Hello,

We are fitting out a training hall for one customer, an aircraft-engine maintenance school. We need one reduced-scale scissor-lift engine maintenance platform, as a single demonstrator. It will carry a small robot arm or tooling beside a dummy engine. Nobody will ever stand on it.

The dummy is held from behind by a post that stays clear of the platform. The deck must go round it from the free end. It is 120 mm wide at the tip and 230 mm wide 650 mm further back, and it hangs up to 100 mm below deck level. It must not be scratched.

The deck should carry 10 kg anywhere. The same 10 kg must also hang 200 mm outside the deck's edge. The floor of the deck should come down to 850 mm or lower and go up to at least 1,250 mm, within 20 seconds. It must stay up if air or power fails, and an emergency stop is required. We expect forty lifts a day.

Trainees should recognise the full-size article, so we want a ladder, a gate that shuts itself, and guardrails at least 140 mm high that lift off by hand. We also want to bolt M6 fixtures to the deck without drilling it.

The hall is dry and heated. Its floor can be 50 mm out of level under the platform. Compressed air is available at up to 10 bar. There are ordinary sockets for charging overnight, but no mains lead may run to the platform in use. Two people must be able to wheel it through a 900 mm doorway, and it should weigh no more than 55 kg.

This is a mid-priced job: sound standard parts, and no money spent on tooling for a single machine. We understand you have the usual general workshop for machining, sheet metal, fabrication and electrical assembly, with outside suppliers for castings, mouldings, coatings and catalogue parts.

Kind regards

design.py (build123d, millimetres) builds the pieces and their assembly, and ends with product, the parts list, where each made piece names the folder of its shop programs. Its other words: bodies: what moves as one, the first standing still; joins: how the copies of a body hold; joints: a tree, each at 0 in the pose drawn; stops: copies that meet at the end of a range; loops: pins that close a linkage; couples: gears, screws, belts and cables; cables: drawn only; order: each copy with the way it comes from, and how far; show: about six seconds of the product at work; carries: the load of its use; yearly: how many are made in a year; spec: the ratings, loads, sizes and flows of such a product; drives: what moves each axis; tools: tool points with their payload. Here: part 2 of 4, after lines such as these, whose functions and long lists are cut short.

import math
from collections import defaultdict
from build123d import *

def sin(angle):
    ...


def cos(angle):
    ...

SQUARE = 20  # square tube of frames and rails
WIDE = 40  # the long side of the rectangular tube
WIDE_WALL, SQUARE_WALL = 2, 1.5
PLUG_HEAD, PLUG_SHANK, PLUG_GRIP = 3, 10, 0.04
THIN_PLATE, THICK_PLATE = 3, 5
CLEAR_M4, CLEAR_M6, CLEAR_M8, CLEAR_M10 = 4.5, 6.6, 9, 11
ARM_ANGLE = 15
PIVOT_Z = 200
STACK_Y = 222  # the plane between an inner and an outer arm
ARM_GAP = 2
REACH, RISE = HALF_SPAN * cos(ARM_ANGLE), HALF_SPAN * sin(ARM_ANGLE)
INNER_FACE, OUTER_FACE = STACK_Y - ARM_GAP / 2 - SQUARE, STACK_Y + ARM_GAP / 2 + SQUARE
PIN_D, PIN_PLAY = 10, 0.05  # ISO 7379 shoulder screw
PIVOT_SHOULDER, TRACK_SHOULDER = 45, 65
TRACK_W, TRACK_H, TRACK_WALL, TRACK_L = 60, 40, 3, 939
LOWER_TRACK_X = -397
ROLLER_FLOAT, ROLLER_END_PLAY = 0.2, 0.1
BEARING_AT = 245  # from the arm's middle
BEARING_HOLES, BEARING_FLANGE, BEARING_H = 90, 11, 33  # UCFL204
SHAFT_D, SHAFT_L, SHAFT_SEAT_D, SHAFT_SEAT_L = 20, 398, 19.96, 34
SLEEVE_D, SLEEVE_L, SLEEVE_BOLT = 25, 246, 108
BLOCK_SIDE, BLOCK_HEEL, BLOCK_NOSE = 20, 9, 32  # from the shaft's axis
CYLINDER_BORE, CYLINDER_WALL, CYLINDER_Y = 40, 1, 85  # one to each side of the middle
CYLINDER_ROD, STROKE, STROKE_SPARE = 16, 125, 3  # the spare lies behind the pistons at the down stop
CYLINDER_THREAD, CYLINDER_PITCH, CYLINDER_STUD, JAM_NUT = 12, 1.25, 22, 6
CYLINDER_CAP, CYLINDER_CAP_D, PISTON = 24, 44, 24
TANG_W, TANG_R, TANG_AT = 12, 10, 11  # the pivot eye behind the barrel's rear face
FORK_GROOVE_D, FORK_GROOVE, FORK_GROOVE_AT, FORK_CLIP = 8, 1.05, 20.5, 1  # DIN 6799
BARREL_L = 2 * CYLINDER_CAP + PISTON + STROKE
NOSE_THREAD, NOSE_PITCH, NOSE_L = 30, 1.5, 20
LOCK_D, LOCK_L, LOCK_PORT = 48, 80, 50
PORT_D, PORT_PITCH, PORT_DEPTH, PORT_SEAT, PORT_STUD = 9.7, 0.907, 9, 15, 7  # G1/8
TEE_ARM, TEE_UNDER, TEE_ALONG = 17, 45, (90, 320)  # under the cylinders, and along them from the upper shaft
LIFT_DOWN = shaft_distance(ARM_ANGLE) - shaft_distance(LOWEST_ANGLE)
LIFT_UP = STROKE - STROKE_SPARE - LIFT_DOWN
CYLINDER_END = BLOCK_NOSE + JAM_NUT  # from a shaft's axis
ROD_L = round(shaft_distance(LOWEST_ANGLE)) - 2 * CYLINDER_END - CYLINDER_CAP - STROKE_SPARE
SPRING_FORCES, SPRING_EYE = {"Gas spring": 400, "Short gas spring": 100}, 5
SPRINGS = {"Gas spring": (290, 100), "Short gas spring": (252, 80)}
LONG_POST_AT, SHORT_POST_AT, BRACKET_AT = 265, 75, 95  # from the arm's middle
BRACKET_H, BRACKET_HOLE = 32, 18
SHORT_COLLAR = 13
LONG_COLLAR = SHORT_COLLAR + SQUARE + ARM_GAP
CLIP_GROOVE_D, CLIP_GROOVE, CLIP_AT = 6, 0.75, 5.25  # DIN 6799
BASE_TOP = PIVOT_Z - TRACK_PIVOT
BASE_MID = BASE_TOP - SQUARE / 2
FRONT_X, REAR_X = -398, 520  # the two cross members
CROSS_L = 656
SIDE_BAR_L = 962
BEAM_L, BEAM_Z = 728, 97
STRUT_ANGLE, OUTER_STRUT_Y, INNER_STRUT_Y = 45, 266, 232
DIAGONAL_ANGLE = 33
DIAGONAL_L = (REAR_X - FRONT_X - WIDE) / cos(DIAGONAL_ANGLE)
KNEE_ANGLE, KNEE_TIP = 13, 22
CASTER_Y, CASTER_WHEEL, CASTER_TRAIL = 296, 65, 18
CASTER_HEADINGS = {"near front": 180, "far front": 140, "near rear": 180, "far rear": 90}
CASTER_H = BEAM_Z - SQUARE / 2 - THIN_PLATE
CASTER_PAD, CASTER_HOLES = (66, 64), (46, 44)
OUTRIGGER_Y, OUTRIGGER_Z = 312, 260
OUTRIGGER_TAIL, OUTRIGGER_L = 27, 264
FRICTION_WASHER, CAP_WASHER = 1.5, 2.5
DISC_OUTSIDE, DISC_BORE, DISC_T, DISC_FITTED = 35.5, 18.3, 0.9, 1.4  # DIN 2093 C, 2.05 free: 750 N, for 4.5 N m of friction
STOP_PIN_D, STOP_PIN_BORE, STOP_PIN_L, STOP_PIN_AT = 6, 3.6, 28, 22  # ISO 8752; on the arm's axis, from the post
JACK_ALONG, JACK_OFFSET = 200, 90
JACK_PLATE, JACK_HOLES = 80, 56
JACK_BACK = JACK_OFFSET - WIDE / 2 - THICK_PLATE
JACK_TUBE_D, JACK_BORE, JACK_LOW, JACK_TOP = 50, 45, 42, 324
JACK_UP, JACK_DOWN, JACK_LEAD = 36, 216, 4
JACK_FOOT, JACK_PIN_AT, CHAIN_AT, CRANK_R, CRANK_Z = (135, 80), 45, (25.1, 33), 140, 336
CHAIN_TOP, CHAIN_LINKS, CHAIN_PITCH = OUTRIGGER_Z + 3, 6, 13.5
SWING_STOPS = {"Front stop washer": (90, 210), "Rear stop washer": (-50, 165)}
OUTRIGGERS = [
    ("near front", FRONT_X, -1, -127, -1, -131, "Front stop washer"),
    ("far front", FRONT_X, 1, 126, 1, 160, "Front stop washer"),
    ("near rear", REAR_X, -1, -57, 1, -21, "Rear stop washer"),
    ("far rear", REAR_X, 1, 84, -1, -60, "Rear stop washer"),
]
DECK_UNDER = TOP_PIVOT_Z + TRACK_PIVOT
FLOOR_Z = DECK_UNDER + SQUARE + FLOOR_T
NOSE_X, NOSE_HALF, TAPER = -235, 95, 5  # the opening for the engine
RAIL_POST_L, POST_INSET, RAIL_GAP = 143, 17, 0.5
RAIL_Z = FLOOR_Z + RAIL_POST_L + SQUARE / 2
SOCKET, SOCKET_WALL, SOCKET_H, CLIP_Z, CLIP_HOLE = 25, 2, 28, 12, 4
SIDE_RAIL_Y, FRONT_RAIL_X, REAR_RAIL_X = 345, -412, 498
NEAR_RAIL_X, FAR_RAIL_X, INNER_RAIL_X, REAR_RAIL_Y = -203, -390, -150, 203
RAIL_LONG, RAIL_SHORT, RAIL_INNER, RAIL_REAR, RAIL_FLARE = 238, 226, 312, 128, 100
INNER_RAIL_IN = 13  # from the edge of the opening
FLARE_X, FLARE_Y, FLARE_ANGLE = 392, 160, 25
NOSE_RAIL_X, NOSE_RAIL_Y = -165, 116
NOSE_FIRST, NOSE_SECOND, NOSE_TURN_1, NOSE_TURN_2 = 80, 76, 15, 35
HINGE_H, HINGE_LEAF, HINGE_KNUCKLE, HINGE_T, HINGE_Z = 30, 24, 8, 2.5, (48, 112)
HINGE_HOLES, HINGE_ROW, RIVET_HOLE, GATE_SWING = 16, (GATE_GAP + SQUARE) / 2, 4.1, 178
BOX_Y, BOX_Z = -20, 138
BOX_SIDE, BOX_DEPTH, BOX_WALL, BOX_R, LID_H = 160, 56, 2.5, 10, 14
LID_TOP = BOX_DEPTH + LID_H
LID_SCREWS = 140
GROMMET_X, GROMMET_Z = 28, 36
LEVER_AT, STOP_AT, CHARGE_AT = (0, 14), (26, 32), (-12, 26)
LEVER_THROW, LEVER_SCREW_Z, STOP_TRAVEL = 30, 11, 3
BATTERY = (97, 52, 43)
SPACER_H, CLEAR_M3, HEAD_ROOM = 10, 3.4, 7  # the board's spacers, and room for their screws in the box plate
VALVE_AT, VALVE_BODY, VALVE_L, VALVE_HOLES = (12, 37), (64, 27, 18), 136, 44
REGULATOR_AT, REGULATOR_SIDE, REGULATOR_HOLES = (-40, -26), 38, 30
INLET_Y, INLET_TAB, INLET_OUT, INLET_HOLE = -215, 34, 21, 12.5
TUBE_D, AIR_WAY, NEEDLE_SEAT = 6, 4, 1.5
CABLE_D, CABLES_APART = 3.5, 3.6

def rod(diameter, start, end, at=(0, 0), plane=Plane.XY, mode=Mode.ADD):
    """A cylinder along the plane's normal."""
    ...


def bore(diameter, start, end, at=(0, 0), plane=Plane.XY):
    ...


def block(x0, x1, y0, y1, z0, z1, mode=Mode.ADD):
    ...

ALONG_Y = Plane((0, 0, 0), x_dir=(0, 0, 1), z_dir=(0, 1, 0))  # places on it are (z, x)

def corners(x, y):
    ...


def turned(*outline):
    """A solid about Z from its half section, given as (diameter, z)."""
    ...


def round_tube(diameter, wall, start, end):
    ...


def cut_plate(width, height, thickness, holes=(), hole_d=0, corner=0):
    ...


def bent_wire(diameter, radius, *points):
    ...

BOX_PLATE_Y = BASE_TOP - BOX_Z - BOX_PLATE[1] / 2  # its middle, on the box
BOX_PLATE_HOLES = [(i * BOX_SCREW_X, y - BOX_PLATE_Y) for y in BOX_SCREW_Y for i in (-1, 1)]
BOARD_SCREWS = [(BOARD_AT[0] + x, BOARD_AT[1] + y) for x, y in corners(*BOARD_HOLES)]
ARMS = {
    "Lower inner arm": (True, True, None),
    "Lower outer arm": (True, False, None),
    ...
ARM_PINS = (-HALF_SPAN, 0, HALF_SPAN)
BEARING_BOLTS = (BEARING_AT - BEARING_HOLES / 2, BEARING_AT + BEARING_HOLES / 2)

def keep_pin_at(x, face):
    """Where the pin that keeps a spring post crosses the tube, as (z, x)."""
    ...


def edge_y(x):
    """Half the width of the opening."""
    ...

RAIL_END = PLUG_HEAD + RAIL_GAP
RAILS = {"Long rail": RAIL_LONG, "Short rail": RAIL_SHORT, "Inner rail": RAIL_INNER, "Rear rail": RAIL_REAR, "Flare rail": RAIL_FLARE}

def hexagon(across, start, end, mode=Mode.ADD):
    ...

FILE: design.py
def make_caster_tyre():
    with BuildPart() as tyre:
        add(round_tube(CASTER_WHEEL, (CASTER_WHEEL - 50) / 2, -11, 11))
        fillet(tyre.edges().filter_by(GeomType.CIRCLE).group_by(SortBy.RADIUS)[-1], 4)
    return tyre.part


# ================================================================ Bought: jacks (on the floor, with the mount toward +Y)
def jack_pin_holes(diameter):
    bore(diameter, OUTRIGGER_Z - 30, OUTRIGGER_Z + 30, (0, JACK_PIN_AT))
    bore(diameter, -30, 30, (JACK_PIN_AT, OUTRIGGER_Z), Plane.YZ)


def make_jack_mount():
    axis = (OUTRIGGER_Z, 0)
    with BuildPart() as mount:
        with Locations(Plane((0, JACK_BACK, OUTRIGGER_Z), x_dir=(1, 0, 0), z_dir=(0, -1, 0))):
            add(cut_plate(76, 76, 4, corners(JACK_HOLES, JACK_HOLES), CLEAR_M8, 4))
        rod(38, 30, JACK_BACK - 4, axis, ALONG_Y)
        rod(42, 32, 34, axis, ALONG_Y)  # the snap ring
        bore(30, 30, JACK_BACK - 4, axis, ALONG_Y)
        jack_pin_holes(10.2)
    return mount.part


def make_jack_tube():
    axis = (OUTRIGGER_Z, 0)
    with BuildPart() as tube:
        add(turned((0, JACK_LOW), (JACK_TUBE_D, JACK_LOW), (JACK_TUBE_D, JACK_TOP - 2), (JACK_TUBE_D - 4, JACK_TOP), (34, JACK_TOP), (32, JACK_TOP + 11), (0, JACK_TOP + 11)))
        rod(48, 0, JACK_BACK - 4.2, axis, ALONG_Y)
        bore(JACK_BORE, JACK_LOW, JACK_TOP - 4)
        bore(28.4, JACK_TOP - 1.1, JACK_TOP + 8)  # room for collar and thrust bearing
        bore(16.2, JACK_TOP - 4, JACK_TOP)
        bore(12.2, JACK_TOP, JACK_TOP + 11)
        bore(38.2, 29.8, JACK_BACK, axis, ALONG_Y)
        bore(42.4, 31.9, 34.1, axis, ALONG_Y)
        bore(10.2, OUTRIGGER_Z - 30, OUTRIGGER_Z + 30, (0, JACK_PIN_AT))
        bore(6, JACK_TUBE_D / 2 - 1, JACK_TUBE_D, (JACK_LOW + 10, 0), ALONG_Y)  # a dimple
        block(-2.5, 2.5, -JACK_BORE / 2 - 1, 1.6 - JACK_BORE / 2, JACK_LOW + 2, JACK_LOW + 10)  # the key that keeps the leg from turning
    return tube.part


LEG_TOP = JACK_TOP - 4 - JACK_UP


def make_jack_leg():
    with BuildPart() as leg:
        add(turned((38.6, 3), (51, 3), (44.6, 5.8), (44.6, LEG_TOP), (16, LEG_TOP), (16, LEG_TOP - 22), (38.6, LEG_TOP - 22)))  # a fillet weld at the foot
        block(-2.6, 2.6, -JACK_BORE, 1.8 - JACK_BORE / 2, JACK_LOW + 2 - JACK_UP, JACK_LOW + 10 + JACK_DOWN, Mode.SUBTRACT)
    return leg.part


def make_jack_foot():
    half = JACK_FOOT[0] / 2
    with BuildPart() as foot:
        with BuildSketch(Plane.XZ):
            Polygon((-half, 4), (10 - half, 0), (half - 10, 0), (half, 4), (half - 1, 6.8), (half - 10.6, 3), (10.6 - half, 3), (1 - half, 6.8), align=None)
        extrude(amount=JACK_FOOT[1] / 2, both=True)
    return foot.part


CRANK_HUB, KNOB_FOOT = JACK_TOP + 22, CRANK_Z + 18


def make_jack_screw():  # Tr16 x 4
    with BuildPart() as screw:
        add(turned((0, JACK_LOW), (16, JACK_LOW), (16, JACK_TOP - 1), (28, JACK_TOP - 1), (28, JACK_TOP + 2), (12, JACK_TOP + 2), (12, JACK_TOP + 28), (0, JACK_TOP + 28)))
        bore(6, -6, 6, (CRANK_HUB, 0), ALONG_Y)
    return screw.part


def make_jack_cross_pin():
    with BuildPart() as pin:
        rod(6, -11, 11, (CRANK_HUB, 0), ALONG_Y)
        for side in (-1, 1):
            rod(10, side * 11, side * 15, (CRANK_HUB, 0), ALONG_Y)
    return pin.part


def make_jack_thrust_bearing():
    return round_tube(28.4, 8.1, JACK_TOP + 2.1, JACK_TOP + 8)


def make_jack_crank():
    with BuildPart() as crank:
        add(turned((0, JACK_TOP + 12), (22, JACK_TOP + 12), (22, JACK_TOP + 28), (16, JACK_TOP + 33), (0, JACK_TOP + 33)))
        add(bent_wire(9, 10, (0, 0, CRANK_HUB), (20, 0, CRANK_HUB), (36, 0, CRANK_Z), (CRANK_R, 0, CRANK_Z), (CRANK_R, 0, KNOB_FOOT + 29)))
        rod(12, KNOB_FOOT - 2.2, KNOB_FOOT - 0.2, (CRANK_R, 0))  # two collars keep the knob
        rod(12, KNOB_FOOT + 26.2, KNOB_FOOT + 29, (CRANK_R, 0))
        bore(6, -12, 12, (CRANK_HUB, 0), ALONG_Y)
        bore(12, JACK_TOP, JACK_TOP + 28)
    return crank.part


def make_jack_knob():
    foot = KNOB_FOOT
    with BuildPart() as knob:
        add(turned((9.2, foot), (18, foot), (22, foot + 14), (46, foot + 20), (46, foot + 30), (40, foot + 34), (16, foot + 34), (16, foot + 26), (9.2, foot + 26)))
        with Locations((0, 0, foot + 25)):
            with PolarLocations(28, 5):
                Cylinder(9, 22, mode=Mode.SUBTRACT)
    return knob.part


def make_jack_pin():
    top = OUTRIGGER_Z + 24
    with BuildPart() as pin:
        add(turned((0, top - 56), (8, top - 56), (10, top - 54), (10, top), (14, top), (14, top + 7), (0, top + 7)))
        with Locations(Plane.XZ.shift_origin((0, 0, top + 13))):
            Torus(9, 1.2)
    return pin.part


def make_jack_chain():
    """Oval links that hang down along Z from the first one's top."""
    with BuildPart() as chain:
        for k in range(CHAIN_LINKS):
            with BuildSketch(Plane((0, 0, -9 - CHAIN_PITCH * k), x_dir=(0, 0, 1), z_dir=(1 - k % 2, k % 2, 0))):
                SlotOverall(18, 10)
                SlotOverall(13, 5, mode=Mode.SUBTRACT)
            extrude(amount=1.1, both=True)
    return chain.part


# ================================================================ Bought: bearings, cylinders, rod locks, gas springs, hinges
SET_SCREW_Z = BEARING_H - 4


def make_bearing_housing():
    ear = BEARING_HOLES / 2
    with BuildPart() as housing:
        with BuildSketch():
            Circle(30)
            with Locations((-ear, 0), (ear, 0)):
                Circle(11.5)
            lean = math.degrees(math.asin((30 - 11.5) / ear))
            flank = [(30 * sin(lean), 30 * cos(lean)), (ear + 11.5 * sin(lean), 11.5 * cos(lean))]
            for side in (-1, 1):
                Polygon(*[(side * x, y) for x, y in (flank + [(x, -y) for x, y in flank[::-1]])[::-side]], align=None)
        extrude(amount=BEARING_FLANGE)
        add(turned((0, BEARING_FLANGE), (59, BEARING_FLANGE), (56, 23), (52, 25), (44, 25), (42, 22), (0, 22)))
        with Locations(Plane((0, 0, 17), z_dir=(cos(120), sin(120), 0))):
            add(turned((0, 26), (8, 26), (8, 33), (4.5, 34), (4.5, 36), (6.5, 38), (4, 41), (0, 41)))  # the grease nipple
        bore(30.1, 0, BEARING_H)
        bore(38.1, 10.9, 19.1)
        for side in (-1, 1):
            bore(12, 0, BEARING_FLANGE, (side * ear, 0))
    return housing.part


def make_bearing_ring():
    with BuildPart() as ring:
        add(turned((SHAFT_D, 2), (30, 2), (30, 11), (38, 11), (38, 19), (30, 19), (30, BEARING_H), (SHAFT_D, BEARING_H)))
        bore(6, 0, 16, (SET_SCREW_Z, 0), ALONG_Y)
    return ring.part


PORTS = (CYLINDER_CAP / 2, BARREL_L - CYLINDER_CAP / 2)
PORT_FACE, LOCK_FACE = CYLINDER_CAP_D / 2 - 2, LOCK_D / 2 - 2


def air_port(z, face):
    bore(PORT_SEAT, face, 2 * face, (z, 0), ALONG_Y)
    bore(PORT_D, face - PORT_DEPTH, face, (z, 0), ALONG_Y)


def make_cylinder_barrel():
    """The rear face is z = 0, the ports are toward +Y, and the pivot eye's hole lies along X."""
    cap, tube, tip = CYLINDER_CAP_D, CYLINDER_BORE + 2 * CYLINDER_WALL, BARREL_L + NOSE_L
    with BuildPart() as barrel:
        add(turned((0, 0), (cap - 8, 0), (cap, 4), (cap, CYLINDER_CAP),
                   (tube, CYLINDER_CAP), (tube, BARREL_L - CYLINDER_CAP), (cap, BARREL_L - CYLINDER_CAP), (cap, BARREL_L - 1), (cap - 2, BARREL_L),
                   (NOSE_THREAD, BARREL_L), (NOSE_THREAD, tip - 1), (NOSE_THREAD - 2, tip), (0, tip)))
        block(-TANG_W / 2, TANG_W / 2, -TANG_R, TANG_R, -TANG_AT, 0)
        rod(2 * TANG_R, -TANG_W / 2, TANG_W / 2, (0, -TANG_AT), Plane.YZ)
        bore(PIN_D, -TANG_W, TANG_W, (0, -TANG_AT), Plane.YZ)
        bore(CYLINDER_BORE, CYLINDER_CAP, BARREL_L - CYLINDER_CAP)
        bore(CYLINDER_ROD + 0.1, BARREL_L - CYLINDER_CAP, tip)
        for z, inside in zip(PORTS, (CYLINDER_CAP, BARREL_L - CYLINDER_CAP)):
            air_port(z, PORT_FACE)
            bore(AIR_WAY, z, inside, (0, PORT_FACE - PORT_DEPTH + 1))
    return barrel.part


def make_cylinder_rod():
    """The rod's shoulder is z = 0."""
    piston = CYLINDER_BORE - 0.1
    with BuildPart() as plunger:
        add(turned((0, -CYLINDER_STUD), (CYLINDER_THREAD - 2, -CYLINDER_STUD), (CYLINDER_THREAD, 1 - CYLINDER_STUD), (CYLINDER_THREAD, 0), (CYLINDER_ROD - 1, 0), (CYLINDER_ROD, 1),
                   (CYLINDER_ROD, ROD_L - PISTON), (piston, ROD_L - PISTON), (piston, ROD_L), (0, ROD_L)))
        for side in (-1, 1):
            block(side * 6.5, side * CYLINDER_ROD, -CYLINDER_ROD, CYLINDER_ROD, 4, 12, Mode.SUBTRACT)  # spanner flats
    return plunger.part


def make_rod_lock():
    """On the barrel's nose from z = 0. Its sprung wedges let the rod out but not in; air at the port opens them once the cylinder has taken the load."""
    with BuildPart() as lock:
        rod(LOCK_D, 0, LOCK_L)
        chamfer(lock.edges().filter_by(GeomType.CIRCLE), 2)
        bore(NOSE_THREAD, 0, NOSE_L + 2)
        bore(CYLINDER_ROD + 0.1, 0, LOCK_L)
        air_port(LOCK_PORT, LOCK_FACE)
    return lock.part


FITTING_D, FITTING_H, MOUTH_Z, TUBE_SOCKET = 13, 20, 12, 4
THROTTLE_REACH, ELBOW_REACH = 30, 18


def port_fitting(reach, way_d):
    """A swivel fitting on z = 0, with a push-in mouth toward +X."""
    with BuildPart() as fitting:
        rod(PORT_D, -PORT_STUD, 0)
        hexagon(12, 0, 5)
        rod(FITTING_D, 5, FITTING_H)
        rod(FITTING_D - 2, 0, reach, (0, MOUTH_Z), Plane.YZ)
        bore(TUBE_D, reach - TUBE_SOCKET, reach, (0, MOUTH_Z), Plane.YZ)
        bore(AIR_WAY, reach - 2 * TUBE_SOCKET, reach, (0, MOUTH_Z), Plane.YZ)
        bore(way_d, 0, reach, (0, MOUTH_Z), Plane.YZ)
        bore(AIR_WAY, -PORT_STUD, MOUTH_Z + AIR_WAY / 2)
    return fitting.part


def make_throttle():
    """Two needles in series, each with a check valve beside it: one meters the air in through about 0.05 mm2, one out through 0.1."""
    with BuildPart() as throttle:
        add(port_fitting(THROTTLE_REACH, NEEDLE_SEAT))
        for x in (0, THROTTLE_REACH / 2):
            rod(6, MOUTH_Z + 3, FITTING_H + 3, (x, 0))
            rod(9, FITTING_H + 3, FITTING_H + 8, (x, 0))
    return throttle.part


def make_elbow():
    return port_fitting(ELBOW_REACH, AIR_WAY)


def make_tube_tee():
    """Its run lies along Y and its branch toward +X; each mouth has a release ring."""
    with BuildPart() as tee:
        for way, body in (((0, 1, 0), FITTING_D), ((0, -1, 0), FITTING_D), ((1, 0, 0), FITTING_D - 1)):
            with Locations(Plane((0, 0, 0), z_dir=way)):
                add(turned((0, 0), (body, 0), (body, TEE_ARM - 3), (8, TEE_ARM - 3), (8, TEE_ARM - 2), (FITTING_D, TEE_ARM - 2), (FITTING_D, TEE_ARM), (0, TEE_ARM)))
        bore(TUBE_D, -TEE_ARM, TEE_ARM, plane=ALONG_Y)
        bore(TUBE_D, TEE_ARM - 2 * TUBE_SOCKET, TEE_ARM, plane=Plane.YZ)
        bore(AIR_WAY, 0, TEE_ARM, plane=Plane.YZ)
    return tee.part


def spring_eye():
    rod(15, -SPRING_EYE / 2, SPRING_EYE / 2, plane=ALONG_Y)
    block(-4, 4, -SPRING_EYE / 2, SPRING_EYE / 2, 0, 13)
    bore(8, -SPRING_EYE, SPRING_EYE, plane=ALONG_Y)


def gas_spring_body(extended, stroke):
    end = extended - stroke - 32
    with BuildPart() as body:
        add(turned((0, 12), (14, 12), (18, 14), (18, end - 2), (14, end), (8.1, end), (8.1, 22 + stroke), (15, 22 + stroke), (15, 16), (0, 16)))
        spring_eye()
    return body.part


def gas_spring_rod(extended, stroke):
    shut = extended - stroke
    with BuildPart() as plunger:
        add(turned((0, 12), (8, 12), (8, shut - 22), (14.9, shut - 22), (14.9, shut - 16), (0, shut - 16)))
        spring_eye()
    return plunger.part


def make_hinge_fixed():
    """About Z; the leaves lie on y = -HINGE_KNUCKLE / 2."""
    half, back = HINGE_H / 2, -HINGE_KNUCKLE / 2
    with BuildPart() as leaf:
        block(4.2, HINGE_LEAF, back, back + HINGE_T, -half, half)
        for side in (-1, 1):
            rod(HINGE_KNUCKLE, side * 6.1, side * half)
            block(0, 5, back, back + HINGE_T, side * 6.1, side * half)
            bore(4.2, back, 0, (side * HINGE_HOLES / 2, HINGE_ROW), ALONG_Y)
        rod(4, -half, half)
    return leaf.part


def make_hinge_moving():
    half, back = HINGE_H / 2, -HINGE_KNUCKLE / 2
    with BuildPart() as leaf:
        block(-HINGE_LEAF, -4.2, back, back + HINGE_T, -half, half)
        rod(HINGE_KNUCKLE, -6, 6)
        block(-5, 0, back, back + HINGE_T, -6, 6)
        for side in (-1, 1):
            bore(4.2, back, 0, (side * HINGE_HOLES / 2, -HINGE_ROW), ALONG_Y)
        bore(4.04, -half, half)
    return leaf.part


# ================================================================ Bought: control box and air parts
def wall_plane(x, y, z, way):
    return Plane((x, y, z), z_dir=way)


BOX_HALF = BOX_SIDE / 2
GROMMET_PLANE = Plane((-GROMMET_X, BOX_HALF, GROMMET_Z), x_dir=(1, 0, 0), z_dir=(0, 1, 0))
LEVER_PLANE = Plane((LEVER_AT[0], BOX_HALF, LEVER_AT[1]), x_dir=(1, 0, 0), z_dir=(0, 1, 0))
STOP_PLANE = Plane((-BOX_HALF, *STOP_AT), x_dir=(0, 1, 0), z_dir=(-1, 0, 0))
CHARGE_PLANE = Plane((-BOX_HALF, *CHARGE_AT), x_dir=(0, 1, 0), z_dir=(-1, 0, 0))
VALVE_SCREWS = [(VALVE_AT[0] + side * VALVE_HOLES / 2, VALVE_AT[1]) for side in (-1, 1)]
REGULATOR_SCREWS = [(REGULATOR_AT[0] + side * REGULATOR_HOLES / 2, REGULATOR_AT[1] - 27) for side in (-1, 1)]


def knockout():
    return turned((0, -1), (34, -1), (34, 1.5), (26, 1.5), (25, 3.5), (17, 3.5), (16, 5.5), (0, 5.5))


def make_box():  # a stock box, bought with its lid; the supplier drills the plain through holes in both
    with BuildPart() as box:
        with BuildSketch():
            RectangleRounded(BOX_SIDE, BOX_SIDE, BOX_R)
        extrude(amount=BOX_DEPTH)
        with BuildSketch(Plane.XY.offset(BOX_DEPTH - 3)):
            RectangleRounded(BOX_SIDE + 5, BOX_SIDE + 5, BOX_R + 2.5)
        extrude(amount=3)
        with BuildSketch(Plane.XY.offset(BOX_WALL)):
            RectangleRounded(BOX_SIDE - 2 * BOX_WALL, BOX_SIDE - 2 * BOX_WALL, BOX_R - BOX_WALL)
            with Locations(*corners(LID_SCREWS + 4, LID_SCREWS + 4)):
                Circle(7.5, mode=Mode.SUBTRACT)
        extrude(amount=BOX_DEPTH, mode=Mode.SUBTRACT)
        places = [wall_plane(BOX_HALF, y, 28, (1, 0, 0)) for y in (-45, 0, 45)] + [wall_plane(-BOX_HALF, -45, 28, (-1, 0, 0))]
        places += [wall_plane(GROMMET_X + 8, BOX_HALF, 32, (0, 1, 0))] + [wall_plane(side * GROMMET_X, -BOX_HALF, 28, (0, -1, 0)) for side in (-1, 1)]
        with Locations(*places):
            add(knockout())
        for at in corners(LID_SCREWS, LID_SCREWS):
            bore(2.6, BOX_DEPTH - 16, BOX_DEPTH, at)
        for at in BOARD_SCREWS:
            bore(CLEAR_M3, 0, BOX_WALL, at)
        for x, y in BOX_PLATE_HOLES:
            bore(CLEAR_M4, 0, BOX_WALL, (x, y + BOX_PLATE_Y))
        for plane, diameter in ((GROMMET_PLANE, 22), (LEVER_PLANE, 12.2), (STOP_PLANE, 16.2), (CHARGE_PLANE, 8.2)):
            bore(diameter, -BOX_WALL - 1, 1, plane=plane)
    return box.part


def make_box_lid():
    with BuildPart() as lid:
        with BuildSketch(Plane.XY.offset(BOX_DEPTH)):
            RectangleRounded(BOX_SIDE, BOX_SIDE, BOX_R)
        extrude(amount=LID_H)
        fillet(lid.faces().sort_by(Axis.Z)[-1].edges(), 3)
        with BuildSketch(Plane.XY.offset(BOX_DEPTH)):
            RectangleRounded(BOX_SIDE + 5, BOX_SIDE + 5, BOX_R + 2.5)
        extrude(amount=4)
        with BuildSketch(Plane.XY.offset(BOX_DEPTH)):
            RectangleRounded(BOX_SIDE - 2 * BOX_WALL, BOX_SIDE - 2 * BOX_WALL, BOX_R - BOX_WALL)
            with Locations(*corners(LID_SCREWS + 4, LID_SCREWS + 4)):
                Circle(8.5, mode=Mode.SUBTRACT)
        extrude(amount=LID_H - BOX_WALL, mode=Mode.SUBTRACT)
        for at in corners(LID_SCREWS, LID_SCREWS):
            bore(3.9, BOX_DEPTH, LID_TOP, at)
            bore(7.5, BOX_DEPTH + 4, LID_TOP, at)
        for at in VALVE_SCREWS + REGULATOR_SCREWS:
            bore(CLEAR_M4, BOX_DEPTH, LID_TOP, at)
    return lid.part


GROMMET_BACK = -BOX_WALL - 1.5


def make_grommet():
    with BuildPart() as grommet:
        add(turned((0, GROMMET_BACK), (25, GROMMET_BACK), (25, -BOX_WALL), (22, -BOX_WALL), (22, 0), (30, 0), (30, 1.5), (18, 3), (0, 3)))
        with BuildSketch():
            SlotCenterToCenter(CABLES_APART, CABLE_D + 0.5)  # the gaps beside the cables vent the battery
        extrude(amount=5, both=True, mode=Mode.SUBTRACT)
    return grommet.part


def make_cable_tie():  # round both cables behind the grommet, it takes their pull
    with BuildPart() as tie:
        with BuildSketch(Plane.XY.offset(GROMMET_BACK)):
            SlotCenterToCenter(CABLES_APART, CABLE_D + 2.4)
            with Locations((0, CABLE_D / 2 + 2.5)):
                Rectangle(5, 4)
            SlotCenterToCenter(CABLES_APART, CABLE_D, mode=Mode.SUBTRACT)
        extrude(amount=-2.5)
    return tie.part


def make_lever_switch():
    with BuildPart() as switch:
        block(-10, 10, -8, 8, -BOX_WALL - 16, -BOX_WALL)
        rod(12, -BOX_WALL, 7)
        bore(6.04, -10, 7)
        bore(9, -12, -10)
    return switch.part


def make_switch_spindle():
    with BuildPart() as spindle:
        rod(8.9, -11.95, -10.05)
        rod(6, -10.05, 14)
        block(-3, -2, -3, 3, 8, 14, Mode.SUBTRACT)
    return spindle.part


def make_switch_lever():
    with BuildPart() as lever:
        block(-9, 34, -5, 5, 8, 15.5)
        rod(9, 0, 26, plane=Plane((30, 0, 12), z_dir=(cos(40), 0, sin(40))))
        bore(6.05, 8, 14)
        bore(3, -9, 0, (0, LEVER_SCREW_Z), Plane.YZ)
    return lever.part


def make_stop_switch():
    with BuildPart() as switch:
        rod(14, -BOX_WALL - 24, -14)
        rod(16, -14, 0)
        rod(22, 0, 7)
        bore(8.1, -2, 7)
        bore(11.1, -7 - STOP_TRAVEL, -2)
    return switch.part


def make_stop_button():
    return turned((0, -7), (11, -7), (11, -2), (8, -2), (8, 12), (30, 12), (30, 17), (22, 21), (0, 21))


def make_charge_socket():
    with BuildPart() as socket:
        add(turned((0, -13), (6.5, -13), (6.5, -8), (8, -8), (8, 0), (10, 0), (10, 2), (5.7, 2), (5.7, -7), (2, -7), (2, 1), (0, 1)))
    return socket.part


BATTERY_TABS = (-25, 25)


def make_battery():
    with BuildPart() as battery:
        Box(*BATTERY, align=(Align.CENTER, Align.CENTER, Align.MIN))
        for x in BATTERY_TABS:
            block(x - 2.4, x + 2.4, BATTERY[1] / 2, BATTERY[1] / 2 + 5, 30, 30.8)
    return battery.part


VALVE_FITTING = 15
WORK_PORTS, EXHAUST_PORT = (-8, 8), 14


def make_valve_body():
    length, height, depth = VALVE_BODY
    ports = Plane((0, 0, depth / 2), x_dir=(1, 0, 0), z_dir=(0, 1, 0))
    with BuildPart() as body:
        block(-length / 2, length / 2, -height / 2, height / 2, 0, depth)
        for x in WORK_PORTS:
            rod(12, height / 2, height / 2 + VALVE_FITTING, (x, 0), ports)
        rod(12, -height / 2, -height / 2 - VALVE_FITTING, plane=ports)
        for side in (-1, 1):
            bore(4.3, 0, depth, (side * VALVE_HOLES / 2, 0))
            bore(9.7, -height / 2, 7 - height / 2, (side * EXHAUST_PORT, 0), ports)  # G1/8
    return body.part


def make_valve_coil():
    """Pilot, coil and plug, along X from the valve's end."""
    length = (VALVE_L - VALVE_BODY[0]) / 2
    with BuildPart() as coil:
        block(0, 10, -13, 13, -9, 9)
        block(10, length - 5, -11, 11, -9, 9)
        rod(13, length - 5, length, plane=Plane.YZ)
        rod(5, 13, 15, (0, 5), ALONG_Y)  # the manual override
        block(12, length - 7, 11, 27, -8, 8)
        chamfer(coil.edges().filter_by(Axis.X).group_by(Axis.Y)[-1], 2)
    return coil.part


def make_silencer():
    with BuildPart() as silencer:
        rod(9.7, -5, 0)
        hexagon(12, 0, 4)
        add(turned((0, 4), (11, 4), (8, 18), (0, 18)))
    return silencer.part


REGULATOR_Z = REGULATOR_SIDE / 2 + 3
REGULATOR_PORT = REGULATOR_SIDE / 2 + 12


def make_regulator():
    half = REGULATOR_SIDE / 2
    upright = Plane((0, 0, REGULATOR_Z), x_dir=(1, 0, 0), z_dir=(0, 1, 0))
    with BuildPart() as regulator:
        block(-half, half, -half, half, 0, REGULATOR_Z + half)
        chamfer(regulator.edges().filter_by(Axis.Y).group_by(Axis.Z)[-1], 5)
        block(-half - 2, half + 2, -34, -half, 0, 2)
        with Locations(upright):
            add(turned((0, -46), (20, -46), (20, -half), (36, -half), (36, half + 4), (30, half + 9), (0, half + 9)))
        rod(13, -REGULATOR_PORT, REGULATOR_PORT, (0, REGULATOR_Z), Plane.YZ)
        rod(27, REGULATOR_Z + half, REGULATOR_Z + half + 9)  # the gauge
        for x, y in REGULATOR_SCREWS:
            bore(CLEAR_M4, 0, 2, (x - REGULATOR_AT[0], y - REGULATOR_AT[1]))
    return regulator.part


def make_air_inlet():
    with BuildPart() as inlet:
        rod(12, -16, THICK_PLATE)
        hexagon(16, THICK_PLATE, THICK_PLATE + 6)
        with Locations((0, 0, THICK_PLATE + 6)):
            add(turned((0, 0), (12, 0), (12, 5), (8, 5), (8, 8), (11, 8), (11, 11), (8, 13), (8, 20), (0, 20)))
    return inlet.part


# ================================================================ Where each copy stands
PLACES, BODIES, JOINS = defaultdict(list), defaultdict(list), []
JOINTS, LOOPS, COUPLES, STOPS, LANYARDS, ORDER = [], [], [], [], [], []
LOWER_TRACKS, EYES = {}, {}
X, Y, Z = Vector(1, 0, 0), Vector(0, 1, 0), Vector(0, 0, 1)
SIDES = {"near": -1, "far": 1}


def frame(origin, x_dir=X, z_dir=Z):
    return Plane(Vector(origin), x_dir=x_dir, z_dir=z_dir).location


def facing(origin, z_dir):
    return Plane(Vector(origin), z_dir=z_dir).location


def heading(angle):
    return Vector(cos(angle), sin(angle), 0)


def way_of(place, direction=Z):
    return (place * Pos(direction)).position - place.position


def put(piece, place, body="base"):
    PLACES[piece].append(place)
    name = f"{piece}-{len(PLACES[piece])}"
    BODIES[body].append(name)
    return name


def join(kind, copy, *others):
    JOINS.extend([copy, other, kind] for other in others)
    return copy


def weld(copy, *others):  # TIG; the beads are not drawn
    return join("weld", copy, *others)


def step(steps, copies, way=Z, travel=40):
    steps.append({"put": [copies] if isinstance(copies, str) else list(copies), "from": [round(v, 5) for v in way], "travel": travel})


def step_along(steps, copies, *moves):
    """Moves from the copies' place outward."""
    steps.append({"put": [copies] if isinstance(copies, str) else list(copies), "path": [list(move) for move in moves]})


def group(steps, name, inner, way=Z, travel=60):
    steps.append({"group": name, "steps": inner})
    step(steps, "@" + name, way, travel)


def hinge(name, on, moves, at, axis, **more):
    JOINTS.append({"name": name, "type": "hinge", "on": on, "moves": moves, "at": list(at), "axis": list(axis), **more})


def slide(name, on, moves, at, axis, **more):
    JOINTS.append({"name": name, "type": "slide", "on": on, "moves": moves, "at": list(at), "axis": list(axis), **more})


def run(diameter, finish, start, *between, end):
    """A cable or tube: start and end are (body, point, direction), the others (body, point)."""
    points = [Vector(stop[1]) for stop in (start, *between, end)]
    ways = [Vector(start[2]), *[(c - b).normalized() + (b - a).normalized() for a, b, c in zip(points, points[1:], points[2:])], Vector(end[2])]
    return {"d": diameter, "finish": finish, "through": [[stop[0], list(at), list(way.normalized())] for stop, at, way in zip((start, *between, end), points, ways)]}

def on(place, *at):
    return (place * Pos(*at)).position


def plug_end(steps, kind, tube, place, length=0, body="base"):
    """A plug in the first end of a tube, or in the end at length."""
    seat = place * Pos(length, 0, 0) * Rot(0, 0, 180) if length else place
    step(steps, join("press", put(kind, seat, body), tube), way_of(seat, -X), 15)


def bolt_through(steps, screw, nut_name, places, grip, body="base", travel=35, run_on=0):
    """Screws that bear on the places, and their nuts a grip further on; with run_on the nuts come in from the side."""
    way = way_of(places[0])
    step(steps, [put(screw, place, body) for place in places], way, travel)
    nuts = [put(nut_name, place * Pos(0, 0, -grip) * Rot(180, 0, 0), body) for place in places]
    if not run_on:
        return step(steps, nuts, -way, 16)
    middle = sum((place.position for place in places), Vector()) / len(places)
    for name, place in zip(nuts, places):
        step_along(steps, name, -way * run_on, place.position - middle)


def roll_pin(steps, middle, way, tube, body="base"):
    """Driven across a 40 mm tube, flush on both sides."""
    step(steps, join("press", put("Roll pin", facing(middle + way * WIDE / 2, -way), body), tube), way, WIDE + 5)


def lay_base():
    steps, plugs, cross, beams = [], [], {}, {}
    for x in (FRONT_X, REAR_X):
        cross[x] = put("Cross member", frame((x, -CROSS_L / 2, BASE_MID), Y))
    step(steps, cross[FRONT_X])
    for side in SIDES.values():
        place = frame((FRONT_X - WIDE / 2 + PLUG_HEAD, side * (CROSS_L + SQUARE) / 2, BASE_MID))
        bar = weld(put("Side bar", place), *cross.values())
        step(steps, bar, Y * side)
        for length in (0, SIDE_BAR_L):
            plug_end(plugs, "Square plug", bar, place, length)
    step(steps, cross[REAR_X])
    middle = Vector((FRONT_X + REAR_X) / 2, 0, BASE_MID)
    way = heading(-DIAGONAL_ANGLE)
    diagonal = weld(put("Long diagonal", frame(middle - way * DIAGONAL_L / 2, way)), *cross.values())
    step(steps, diagonal)
    for x, way in ((FRONT_X, heading(DIAGONAL_ANGLE)), (REAR_X, -heading(DIAGONAL_ANGLE))):
        step(steps, weld(put("Half diagonal", frame(middle - way * DIAGONAL_L / 2, way)), cross[x], diagonal))
    step(steps, [weld(put("Post boss", Pos(x, side * OUTRIGGER_Y, BASE_TOP)), cross[x]) for _, x, side, *_ in OUTRIGGERS])
    pads = []
    for x in (FRONT_X, REAR_X):
        place = frame((x, -BEAM_L / 2, BEAM_Z), Y)
        beams[x] = put("Caster beam", place)
        struts = []
        for side in SIDES.values():
            for y, lean in ((OUTER_STRUT_Y, side), (INNER_STRUT_Y, -side)):
                way = Vector(0, lean * cos(STRUT_ANGLE), sin(STRUT_ANGLE))
                struts.append(weld(put("Strut", frame((x, side * y, BEAM_Z + SQUARE / 2), way, X * lean)), cross[x], beams[x]))
            pads.append(weld(put("Caster pad", Pos(x, side * CASTER_Y, CASTER_H)), beams[x]))
        step(steps, struts, -Z)
        step(steps, beams[x], -Z)
        for length in (0, BEAM_L):
            plug_end(plugs, "Square plug", beams[x], place, length)
    step(steps, pads, -Z)
    for side in SIDES.values():
        channel = LOWER_TRACKS[side] = weld(put("Lower track", Pos(LOWER_TRACK_X, side * STACK_Y, BASE_TOP)), *cross.values())
        step(steps, channel)
        for x, out in ((LOWER_TRACK_X, -X), (LOWER_TRACK_X + TRACK_L, X)):
            step(steps, weld(put("Track end", frame((x, side * STACK_Y, BASE_TOP + TRACK_H / 2), Y, out)), channel), out)
        for x, run in ((FRONT_X, 1), (REAR_X, -1)):
            way = Vector(run * cos(KNEE_ANGLE), 0, sin(KNEE_ANGLE))
            step(steps, weld(put("Knee brace", frame((x + run * SQUARE / 2, side * STACK_Y, BEAM_Z), way, -Y * run)), beams[x], channel), -Z, 100)
    front = FRONT_X - WIDE / 2
    step(steps, weld(put("Box plate", frame((front, BOX_Y, BOX_Z + BOX_PLATE_Y), -Y, -X)), cross[FRONT_X]), -X)
    step(steps, weld(put("Inlet tab", frame((front - INLET_TAB / 2, INLET_Y, BASE_MID), -X, -Y)), cross[FRONT_X]), -X)
    steps += plugs
    for name, x, side, *_ in OUTRIGGERS:
        step(steps, put("Outrigger post", Pos(x, side * OUTRIGGER_Y, BASE_TOP - SQUARE)))
        roll_pin(steps, Vector(x, side * OUTRIGGER_Y, BASE_MID), X * math.copysign(1, x), cross[x])
        lay_caster(steps, name, Vector(x, side * CASTER_Y, 0))
    group(ORDER, "base", steps)
    for outrigger in OUTRIGGERS:
        lay_outrigger(*outrigger)


def lay_caster(steps, name, at):
    fork, wheel = f"{name} fork", f"{name} wheel"
    way = heading(CASTER_HEADINGS[name])
    axle, across = at - way * CASTER_TRAIL + Z * CASTER_WHEEL / 2, Z.cross(way)
    step(steps, [put("Caster plate", Pos(at)), put("Caster fork", frame(at, way), fork), put("Caster hub", facing(axle, across), wheel), put("Caster tyre", facing(axle, across), wheel)], -Z)
    bolt_through(steps, "Caster bolt", "Locknut M6", [Pos(at + Vector(x, y, CASTER_H + THIN_PLATE)) for x, y in corners(*CASTER_HOLES)], THIN_PLATE + 2.5, travel=17, run_on=11)
    hinge(f"{name} caster", "base", fork, at + Z * 74, Z)
    hinge(wheel, fork, wheel, axle, across)


def lay_outrigger(name, x, side, angle, hand, crank_angle, stop_kind):
    arm, jack, leg, crank, knob, pin = (f"{name} {part}" for part in ("outrigger", "jack", "leg", "crank", "knob", "pin"))
    pivot, way = Vector(x, side * OUTRIGGER_Y, OUTRIGGER_Z), heading(angle)
    out = heading(angle + 90 * hand)
    place = frame(pivot - way * OUTRIGGER_TAIL, way)
    steps = []
    tube = put("Outrigger arm", place, arm)
    step(steps, tube)
    step(steps, weld(put("Jack plate", frame(pivot + way * JACK_ALONG + out * WIDE / 2, way, out), arm), tube), out)
    step(steps, join("press", put("Swing bush", Pos(pivot - Z * SQUARE / 2), arm), tube), -Z)
    step(steps, stop_pin := join("press", put("Stop pin", Pos(pivot + way * STOP_PIN_AT - Z * SQUARE / 2), arm), tube))
    for length in (0, OUTRIGGER_L):
        plug_end(steps, "Wide plug", tube, place, length, arm)
    foot = pivot + way * JACK_ALONG + out * JACK_OFFSET - Z * OUTRIGGER_Z
    stand, turned_to = frame(foot, (-out).cross(Z)), frame(foot, heading(crank_angle))
    parts = [put("Jack mount", stand, arm), outer := put("Jack tube", stand, jack), put("Jack thrust bearing", stand, jack), put("Jack pin", stand * Pos(0, JACK_PIN_AT, 0), pin),
             weld(put("Jack chain", stand * Pos(hand * CHAIN_AT[0], CHAIN_AT[1], CHAIN_TOP), jack), outer),
             inner := put("Jack leg", stand, leg), weld(put("Jack foot", stand, leg), inner), screw := put("Jack screw", turned_to, crank),
             put("Jack crank", turned_to, crank), put("Jack cross pin", turned_to, crank), put("Jack knob", turned_to * Pos(CRANK_R, 0, 0), knob)]
    step(steps, parts, out)
    heads = [frame(pivot + way * (JACK_ALONG + u) + Z * v + out * WIDE / 2, way, -out) for u, v in corners(JACK_HOLES, JACK_HOLES)]
    bolt_through(steps, "Jack bolt", "Locknut M8", heads, THICK_PLATE + 4, arm, run_on=11.5)
    group(ORDER, arm, steps)
    top = pivot + Z * SQUARE / 2
    step(ORDER, friction := put("Friction washer", Pos(top)))
    step(ORDER, put("Disc spring", Pos(top + Z * FRICTION_WASHER)))
    middle = top + Z * (FRICTION_WASHER + DISC_FITTED + THIN_PLATE / 2)
    step(ORDER, ears := put(stop_kind, frame(middle - Z * side * THIN_PLATE / 2, X, Z * side)))  # on the near side it lies turned over
    step(ORDER, put("Cap washer", Pos(middle + Z * THIN_PLATE / 2)))  # drawn tight on the journal's end
    step(ORDER, put("Outrigger screw", Pos(middle + Z * (THIN_PLATE / 2 + CAP_WASHER))))
    swing = sorted(side * stop - angle for stop in SWING_STOPS[stop_kind])
    hinge(f"{name} swing", "base", arm, pivot, Z, range=swing, holds_by=[friction, tube])
    STOPS.extend({"joint": f"{name} swing", "at": end, "between": [stop_pin, ears]} for end in swing)
    # The pin locks the jack upright and level; between the two the hand holds it.
    hinge(f"{name} swivel", arm, jack, pivot + way * JACK_ALONG + out * JACK_PIN_AT, way.cross(Z), range=[0, 90], holds_by="hand",
          after={pin: 60, crank: -360 * JACK_UP / JACK_LEAD})
    slide(pin, jack, pin, foot - out * JACK_PIN_AT + Z * OUTRIGGER_Z, Z, range=[0, 60], comes_out=True)
    hinge(crank, jack, crank, foot + Z * JACK_TOP, -Z, range=[-360 * JACK_UP / JACK_LEAD, 360 * JACK_DOWN / JACK_LEAD], holds_by=[screw, inner])
    hinge(knob, crank, knob, on(turned_to, CRANK_R, 0, KNOB_FOOT + 10), Z)
    reach, low = hand * CHAIN_AT[0], CHAIN_TOP - CHAIN_LINKS * CHAIN_PITCH - 5
    LANYARDS.append(run(2, "zinc steel", (jack, on(stand, reach, CHAIN_AT[1], low), -Z), (jack, on(stand, 1.3 * reach, 36, low - 11)), (jack, on(stand, 1.6 * reach, 38, low + 5)),
                        (jack, on(stand, 1.6 * reach, 40, 270)), end=(pin, on(stand, hand * 11, JACK_PIN_AT, OUTRIGGER_Z + 37), way_of(stand, -X * hand))))
    slide(leg, jack, leg, foot + Z * JACK_LOW, -Z)
    COUPLES.append({"follows": leg, "drive": crank, "ratio": JACK_LEAD / 360, "between": [inner, screw], "unit": True})


def pin_at(across, level, y=0):
    """The place of a pivot: across is -1, 0 or 1 from front to rear, level counts half stages."""
    return Vector(across * REACH, y, PIVOT_Z + level * RISE)


RISING, FALLING = Vector(cos(ARM_ANGLE), 0, sin(ARM_ANGLE)), Vector(cos(ARM_ANGLE), 0, -sin(ARM_ANGLE))
ARM_WAYS = {"Lower inner arm": (1, RISING), "Lower outer arm": (1, -FALLING), "Middle inner arm": (3, RISING),
            "Middle outer arm": (3, FALLING), "Upper inner arm": (5, -RISING), "Upper outer arm": (5, FALLING)}
LOWER_SHAFT, UPPER_SHAFT = pin_at(0, 1) + RISING * BEARING_AT, pin_at(0, 5) - RISING * BEARING_AT
LIFT_WAY = (UPPER_SHAFT - LOWER_SHAFT).normalized()
PORT_WAY = LIFT_WAY.cross(Y)  # under the cylinders
BARRELS = {side: frame(UPPER_SHAFT - LIFT_WAY * CYLINDER_END + Y * side * CYLINDER_Y, -PORT_WAY * side, -LIFT_WAY) for side in SIDES.values()}  # the ports face inward
TEES = [frame(UPPER_SHAFT - LIFT_WAY * along + PORT_WAY * TEE_UNDER, PORT_WAY, -LIFT_WAY) for along in TEE_ALONG]


def fitting_place(side, tee, face, z):
    """On a cylinder's port, with its mouth swivelled toward the tee."""
    port = on(BARRELS[side], 0, face, z)
    toward = tee.position - port
    return frame(port, toward - Y * toward.Y, -Y * side)


THROTTLES = {side: fitting_place(side, TEES[0], PORT_FACE, PORTS[0]) for side in SIDES.values()}
ELBOWS = {side: fitting_place(side, TEES[1], LOCK_FACE, BARREL_L + LOCK_PORT) for side in SIDES.values()}


def arm_body(side_name, kind):
    return f"{side_name} {kind.lower()}"


def lay_arm(kind, side_name):
    """An arm with its bushes, its bearing and its spring post, built aside."""
    side, body, steps = SIDES[side_name], arm_body(side_name, kind), []
    level, way = ARM_WAYS[kind]
    foot, bearing, post = ARMS[kind]
    out = -1 if "inner" in kind else 1  # its free face
    place = frame(pin_at(0, level, side * (STACK_Y + out * (ARM_GAP + SQUARE) / 2)), way, Y * side)
    tube = put(kind, place, body)
    step(steps, tube)
    holder, holder_place = tube, place
    if kind == "Middle outer arm":
        up = way.cross(Y)
        holder_place, post = frame(place.position - way * BRACKET_AT + up * WIDE / 2, up, Y * side), (BRACKET_HOLE, 1)
        step(steps, holder := weld(put("Spring bracket", holder_place, body), tube), up)
    free = Y * side * out
    for x in ARM_PINS:
        piece, face = ("Pivot bush", free) if out > 0 or (foot and x == ARM_PINS[0]) else ("Spacer bush", -free)
        step(steps, join("press", put(piece, facing(on(place, x, 0, 0) + face * SQUARE / 2, -face), body), tube), face)
    if post:
        x, face = post
        seat, toward = on(holder_place, x, 0, 0), Y * side * face
        piece, collar = ("Short spring post", SHORT_COLLAR) if toward == free else ("Long spring post", LONG_COLLAR)
        step(steps, join("press", put(piece, facing(seat + toward * SQUARE / 2, toward), body), holder), toward)
        pin_z, pin_x = keep_pin_at(x, face)
        roll_pin(steps, on(holder_place, pin_x, 0, pin_z), way_of(holder_place, Y), holder, body)
        EYES[body] = (seat + toward * (SQUARE / 2 + collar), toward)
    if bearing:
        face = frame((place * Pos(BEARING_AT, 0, -SQUARE / 2)).position, way, free)
        shaft_body = "rod" if level == 1 else "barrel"
        step(steps, [put("Bearing housing", face, body), put("Bearing ring", face, shaft_body)], free)
        bolt_through(steps, "Bearing bolt", "Locknut M10", [place * Pos(x, 0, WIDE_WALL - SQUARE / 2) for x in BEARING_BOLTS], WIDE_WALL + BEARING_FLANGE, body, 55)
        EYES[body, "set screw"] = face * Pos(0, SHAFT_SEAT_D / 2 + 6, SET_SCREW_Z) * Rot(-90, 0, 0), shaft_body
    return steps


def lay_shaft(at, toward, body, lug):
    place, steps = frame(at, toward, Y), []
    sleeve = put("Shaft sleeve", place, body)
    step(steps, sleeve)
    step(steps, [weld(put(lug, place * Pos(0, 0, side * CYLINDER_Y), body), sleeve) for side in SIDES.values()], toward)
    step(steps, put("Cross shaft", place, body), Y, SHAFT_L)
    bolt_through(steps, "Sleeve bolt", "Locknut M6", [place * Pos(0, SLEEVE_D / 2, side * SLEEVE_BOLT) * Rot(-90, 0, 0) for side in (-1, 1)], SLEEVE_D, body, 40)
    return steps


def lay_cylinder(side):
    """A cylinder with its rod lock and fittings. The rod is screwed into the lower lug; the barrel's eye is pinned in the upper fork."""
    barrel, offset, steps = BARRELS[side], Y * side * CYLINDER_Y, []
    step(steps, [put("Cylinder barrel", barrel, "barrel"), put("Cylinder rod", facing(LOWER_SHAFT + offset + LIFT_WAY * CYLINDER_END, LIFT_WAY), "rod")])
    step(steps, put("Rod lock", barrel * Pos(0, 0, BARREL_L), "barrel"), -LIFT_WAY, ROD_L)
    step(steps, put("Jam nut", facing(LOWER_SHAFT + offset + LIFT_WAY * BLOCK_NOSE, LIFT_WAY), "rod"), -LIFT_WAY, 30)
    breather = facing(on(barrel, 0, PORT_FACE, PORTS[1]), -Y * side)  # the rod side only breathes
    step(steps, [put("Throttle", THROTTLES[side], "barrel"), put("Silencer", breather, "barrel"), put("Elbow", ELBOWS[side], "barrel")], -Y * side, 20)
    return steps


def lay_fork_pin(side):
    """From above through fork and eye, with its E-clip below."""
    seat = frame(on(BARRELS[side], 0, 0, -TANG_AT) - PORT_WAY * BLOCK_SIDE / 2, -Y * side, PORT_WAY)
    step(ORDER, put("Fork pin", seat, "barrel"), -PORT_WAY, 30)
    step(ORDER, put("Fork clip", seat * Pos(0, 0, FORK_GROOVE_AT + (FORK_GROOVE - FORK_CLIP) / 2), "barrel"), Y * side, 15)


def lay_pins(steps, screw, places, shoulder, body_of):
    """Shoulder screws from the ladder's side, with washer and nut."""
    for at, body in zip(places, body_of):
        aside = [-X * 120] if at.X < 0 and at.Y < 0 and at.Z > DECK_UNDER - TRACK_H else []  # past the ladder
        step_along(steps, put(screw, facing(at - Y * shoulder / 2, -Y), body), -Y * (shoulder + 15), *aside)
    step(steps, [put("Washer M8", facing(at + Y * shoulder / 2, Y), body_of[k]) for k, at in enumerate(places)], Y, 16)
    step(steps, [put("Locknut M8", facing(at + Y * (shoulder / 2 + 1.6), Y), body_of[k]) for k, at in enumerate(places)], Y, 16)


def lay_track_pins(level, front_arm, rear_arm):
    for side_name, side in SIDES.items():
        places = [pin_at(across, level, side * STACK_Y) for across in (-1, 1)]
        bodies = [arm_body(side_name, kind) for kind in (front_arm, rear_arm)]
        for at, body in zip(places, bodies):
            for wall in (-1, 1):
                piece = "Short roller" if (wall < 0) == ("inner" in body) else "Long roller"
                out = Y * side * wall
                step(ORDER, roller := put(piece, facing(at + out * (TRACK_W / 2 + ROLLER_FLOAT), -out), body), out, 35)
        lay_pins(ORDER, "Track pin", places, TRACK_SHOULDER, bodies)
        if level == 0:
            STOPS.append({"joint": "lift", "at": -LIFT_DOWN, "between": [roller, LOWER_TRACKS[side]]})


# the pivots between arms: place, the arm below and the arm that it carries; the last two close loops
PIVOTS = [(0, 1, "Lower inner arm", "Lower outer arm"), (-1, 2, "Lower outer arm", "Middle inner arm"), (0, 3, "Middle inner arm", "Middle outer arm"),
          (-1, 4, "Middle outer arm", "Upper inner arm"), (0, 5, "Upper inner arm", "Upper outer arm"),
          (1, 2, "Lower inner arm", "Middle outer arm"), (1, 4, "Middle inner arm", "Upper outer arm")]


def lay_pivot_pins(side_name, *numbers):
    pivots = [PIVOTS[k] for k in numbers]
    places = [pin_at(across, level, SIDES[side_name] * STACK_Y) for across, level, *_ in pivots]
    lay_pins(ORDER, "Pivot pin", places, PIVOT_SHOULDER, [arm_body(side_name, first if "inner" in first else second) for *_, first, second in pivots])


def lay_inner_pair(at, toward, body, kind, lug):
    """A cross shaft with the two arms that carry its bearings."""
    steps = lay_shaft(at, toward, body, lug)
    for side_name, side in SIDES.items():
        group(steps, arm_body(side_name, kind), lay_arm(kind, side_name), Y * side, 45)
        place, ring_body = EYES[arm_body(side_name, kind), "set screw"]
        step(steps, put("Bearing set screw", place, ring_body), way_of(place), 12)
    return steps


def lay_stack():
    def pin_on(kind, numbers, outward, *then):
        """Each arm is pinned as soon as it is placed."""
        for side_name, side in SIDES.items():
            ORDER.append({"group": arm_body(side_name, kind), "steps": lay_arm(kind, side_name)})
            step_along(ORDER, "@" + arm_body(side_name, kind), Y * side * outward, *then)
            lay_pivot_pins(side_name, *numbers)

    group(ORDER, "lower shaft", lay_inner_pair(LOWER_SHAFT, LIFT_WAY, "rod", "Lower inner arm", "Cylinder block"), Z, 80)
    pin_on("Lower outer arm", [0], 3, Z * 60)
    lay_track_pins(0, "Lower inner arm", "Lower outer arm")
    pin_on("Middle inner arm", [1], -50, Z * 60)
    pin_on("Middle outer arm", [2, 5], 70)
    for side_name, side in SIDES.items():
        group(ORDER, f"{side_name} cylinder", lay_cylinder(side), LIFT_WAY, 30)
    group(ORDER, "upper shaft", lay_inner_pair(UPPER_SHAFT, -LIFT_WAY, "barrel", "Upper inner arm", "Cylinder fork"), LIFT_WAY, 30)
    for side_name, side in SIDES.items():
        lay_fork_pin(side)
        lay_pivot_pins(side_name, 3)
    pin_on("Upper outer arm", [4, 6], 70)
    step(ORDER, [put("Tube tee", tee, "barrel") for tee in TEES], PORT_WAY, 20)  # each hangs on its three tubes
    for side_name, side in SIDES.items():
        named = lambda kind: arm_body(side_name, kind)
        hinge(f"{side_name} foot", "base", named("Lower inner arm"), pin_at(-1, 0, side * STACK_Y), Y)
        for k, (across, level, first, second) in enumerate(PIVOTS):
            at = pin_at(across, level, side * STACK_Y)
            if k < len(PIVOTS) - 2:
                hinge(f"{side_name} pivot {k + 1}", named(first), named(second), at, Y)
            else:
                LOOPS.append({"between": [named(first), named(second)], "at": list(at), "axis": list(Y)})
        LOOPS.append({"between": ["base", named("Lower outer arm")], "type": "slot", "along": list(X), "at": list(pin_at(1, 0, side * STACK_Y)), "axis": list(Y)})
        LOOPS.append({"between": ["deck", named("Upper inner arm")], "type": "slot", "along": list(X), "at": list(pin_at(1, 6, side * STACK_Y)), "axis": list(Y)})
        LOOPS.append({"between": ["barrel", named("Upper inner arm")], "at": list(UPPER_SHAFT + Y * side * (INNER_FACE - 15)), "axis": list(Y)})
    hinge("lower shaft", "near lower inner arm", "rod", LOWER_SHAFT - Y * (INNER_FACE - 15), Y)
    slide("lift", "rod", "barrel", on(BARRELS[-1], 0, 0, BARREL_L), LIFT_WAY, range=[-LIFT_DOWN, LIFT_UP])
    hinge("deck pivot", "near upper outer arm", "deck", pin_at(-1, 6, -STACK_Y), Y)
    LOOPS.append({"between": ["rod", "far lower inner arm"], "at": list(LOWER_SHAFT + Y * (INNER_FACE - 15)), "axis": list(Y)})
    LOOPS.append({"between": ["deck", "far upper outer arm"], "at": list(pin_at(-1, 6, STACK_Y)), "axis": list(Y)})


def lay_gas_spring(side_name, name, kind, *arms):
    name, (lower_arm, upper_arm) = f"{side_name} {name}", (arm_body(side_name, arm) for arm in arms)
    (lower, toward), (upper, _) = EYES[lower_arm], EYES[upper_arm]
    extended, stroke = SPRINGS[kind]
    middle = toward * (SPRING_EYE / 2 + 0.1)
    way = (upper - lower).normalized()
    step(ORDER, [put(f"{kind} body", frame(lower + middle, Y.cross(way), way), name), put(f"{kind} rod", frame(upper + middle, Y.cross(way), -way), f"{name} rod")], toward, 20)
    step(ORDER, [put("E clip", frame(at + toward * (CLIP_AT + 0.025), -Z, toward), body) for at, body in ((lower, lower_arm), (upper, upper_arm))], Z, 12)
    hinge(name, lower_arm, name, lower + middle, Y)
    slide(f"{name} rod", name, f"{name} rod", lower + middle + way * (extended - stroke - 40), way)
    LOOPS.append({"between": [f"{name} rod", upper_arm], "at": list(upper + middle), "axis": list(Y)})


def rail_sections():
    """Each straight section: its top rail, its first end, its heading, and the side to which the clips' eyes stand."""
    sections = [("Long rail", Vector(NEAR_RAIL_X + k * RAIL_LONG, -SIDE_RAIL_Y), 0, -1) for k in range(3)]
    sections += [("Short rail", Vector(FAR_RAIL_X + k * RAIL_SHORT, SIDE_RAIL_Y), 0, 1) for k in range(4)]
    sections += [("Short rail", Vector(FRONT_RAIL_X, (k - 1.5) * RAIL_SHORT), 90, 1) for k in range(3)]
    for side in SIDES.values():
        inner = Vector(INNER_RAIL_X, side * (edge_y(INNER_RAIL_X) + INNER_RAIL_IN))
        sections += [("Inner rail", inner, side * TAPER, side), ("Short rail", inner + heading(side * TAPER) * RAIL_INNER, side * TAPER, side),
                     ("Flare rail", Vector(FLARE_X, side * FLARE_Y), side * FLARE_ANGLE, side), ("Rear rail", Vector(REAR_RAIL_X, side * REAR_RAIL_Y), side * 90, -side)]
    return sections


def lay_post(at, inward, eye, floors, sockets, clips, piece="Rail post"):
    """A post in its socket, with the clip that pins it."""
    upright = frame(at + Z * FLOOR_Z, Z, eye)
    socket = weld(put("Socket", upright, "deck"), floors[at.Y > 0])
    sockets.append(socket)
    clip = put("R clip", frame(at + Z * (FLOOR_Z + CLIP_Z), eye, eye.cross(inward)), "deck")
    step(clips, join("clamp", clip, socket), eye, 32)
    return put(piece, upright, "deck")


def lay_rails(floors, sockets):
    later, clips = [], []
    for k, (kind, start, angle, eye_side) in enumerate(rail_sections()):
        way, eye, steps = heading(angle), heading(angle + 90 * eye_side), []
        place = frame(start + way * RAIL_END + Z * RAIL_Z, way)
        top = put(kind, place, "deck")
        step(steps, top)
        ends = ((POST_INSET, way, "Rail post" if k else "Hinge post"), (RAILS[kind] - POST_INSET, -way, "Rail post"))
        posts = [weld(lay_post(start + way * along, inward, eye, floors, sockets, clips, piece), top) for along, inward, piece in ends]
        step(steps, posts, -Z)
        if k == 0:
            lay_gate(steps, posts[0])
        for length in (0, RAILS[kind] - 2 * RAIL_END):
            plug_end(steps, "Square plug", top, place, length, "deck")
        group(later, f"rail section {k + 1}", steps)
    steps, plugs, halves = [], [], []
    for side in SIDES.values():
        first, second = heading(180 + side * NOSE_TURN_1), heading(180 + side * NOSE_TURN_2)
        start = Vector(NOSE_RAIL_X, side * NOSE_RAIL_Y, RAIL_Z)
        place = frame(start, first, Z * side)
        end = put("Nose end rail", place, "deck")
        corner = weld(put("Nose corner rail", frame(start + first * NOSE_FIRST, second, Z * side), "deck"), end)
        foot = start + first * (POST_INSET - RAIL_END) - Z * RAIL_Z
        halves.append((corner, end, weld(lay_post(foot, first, heading(side * (90 + NOSE_TURN_1)), floors, sockets, clips), end)))
        plug_end(plugs, "Square plug", end, place, 0, "deck")
        tip = start + first * NOSE_FIRST + second * NOSE_SECOND
    step(steps, weld(put("Nose front rail", frame(tip, -Y), "deck"), halves[0][0], halves[1][0]))
    for pair in zip(*halves):
        step(steps, pair, -Z)
    group(later, "nose rail", steps + plugs)
    return later + clips
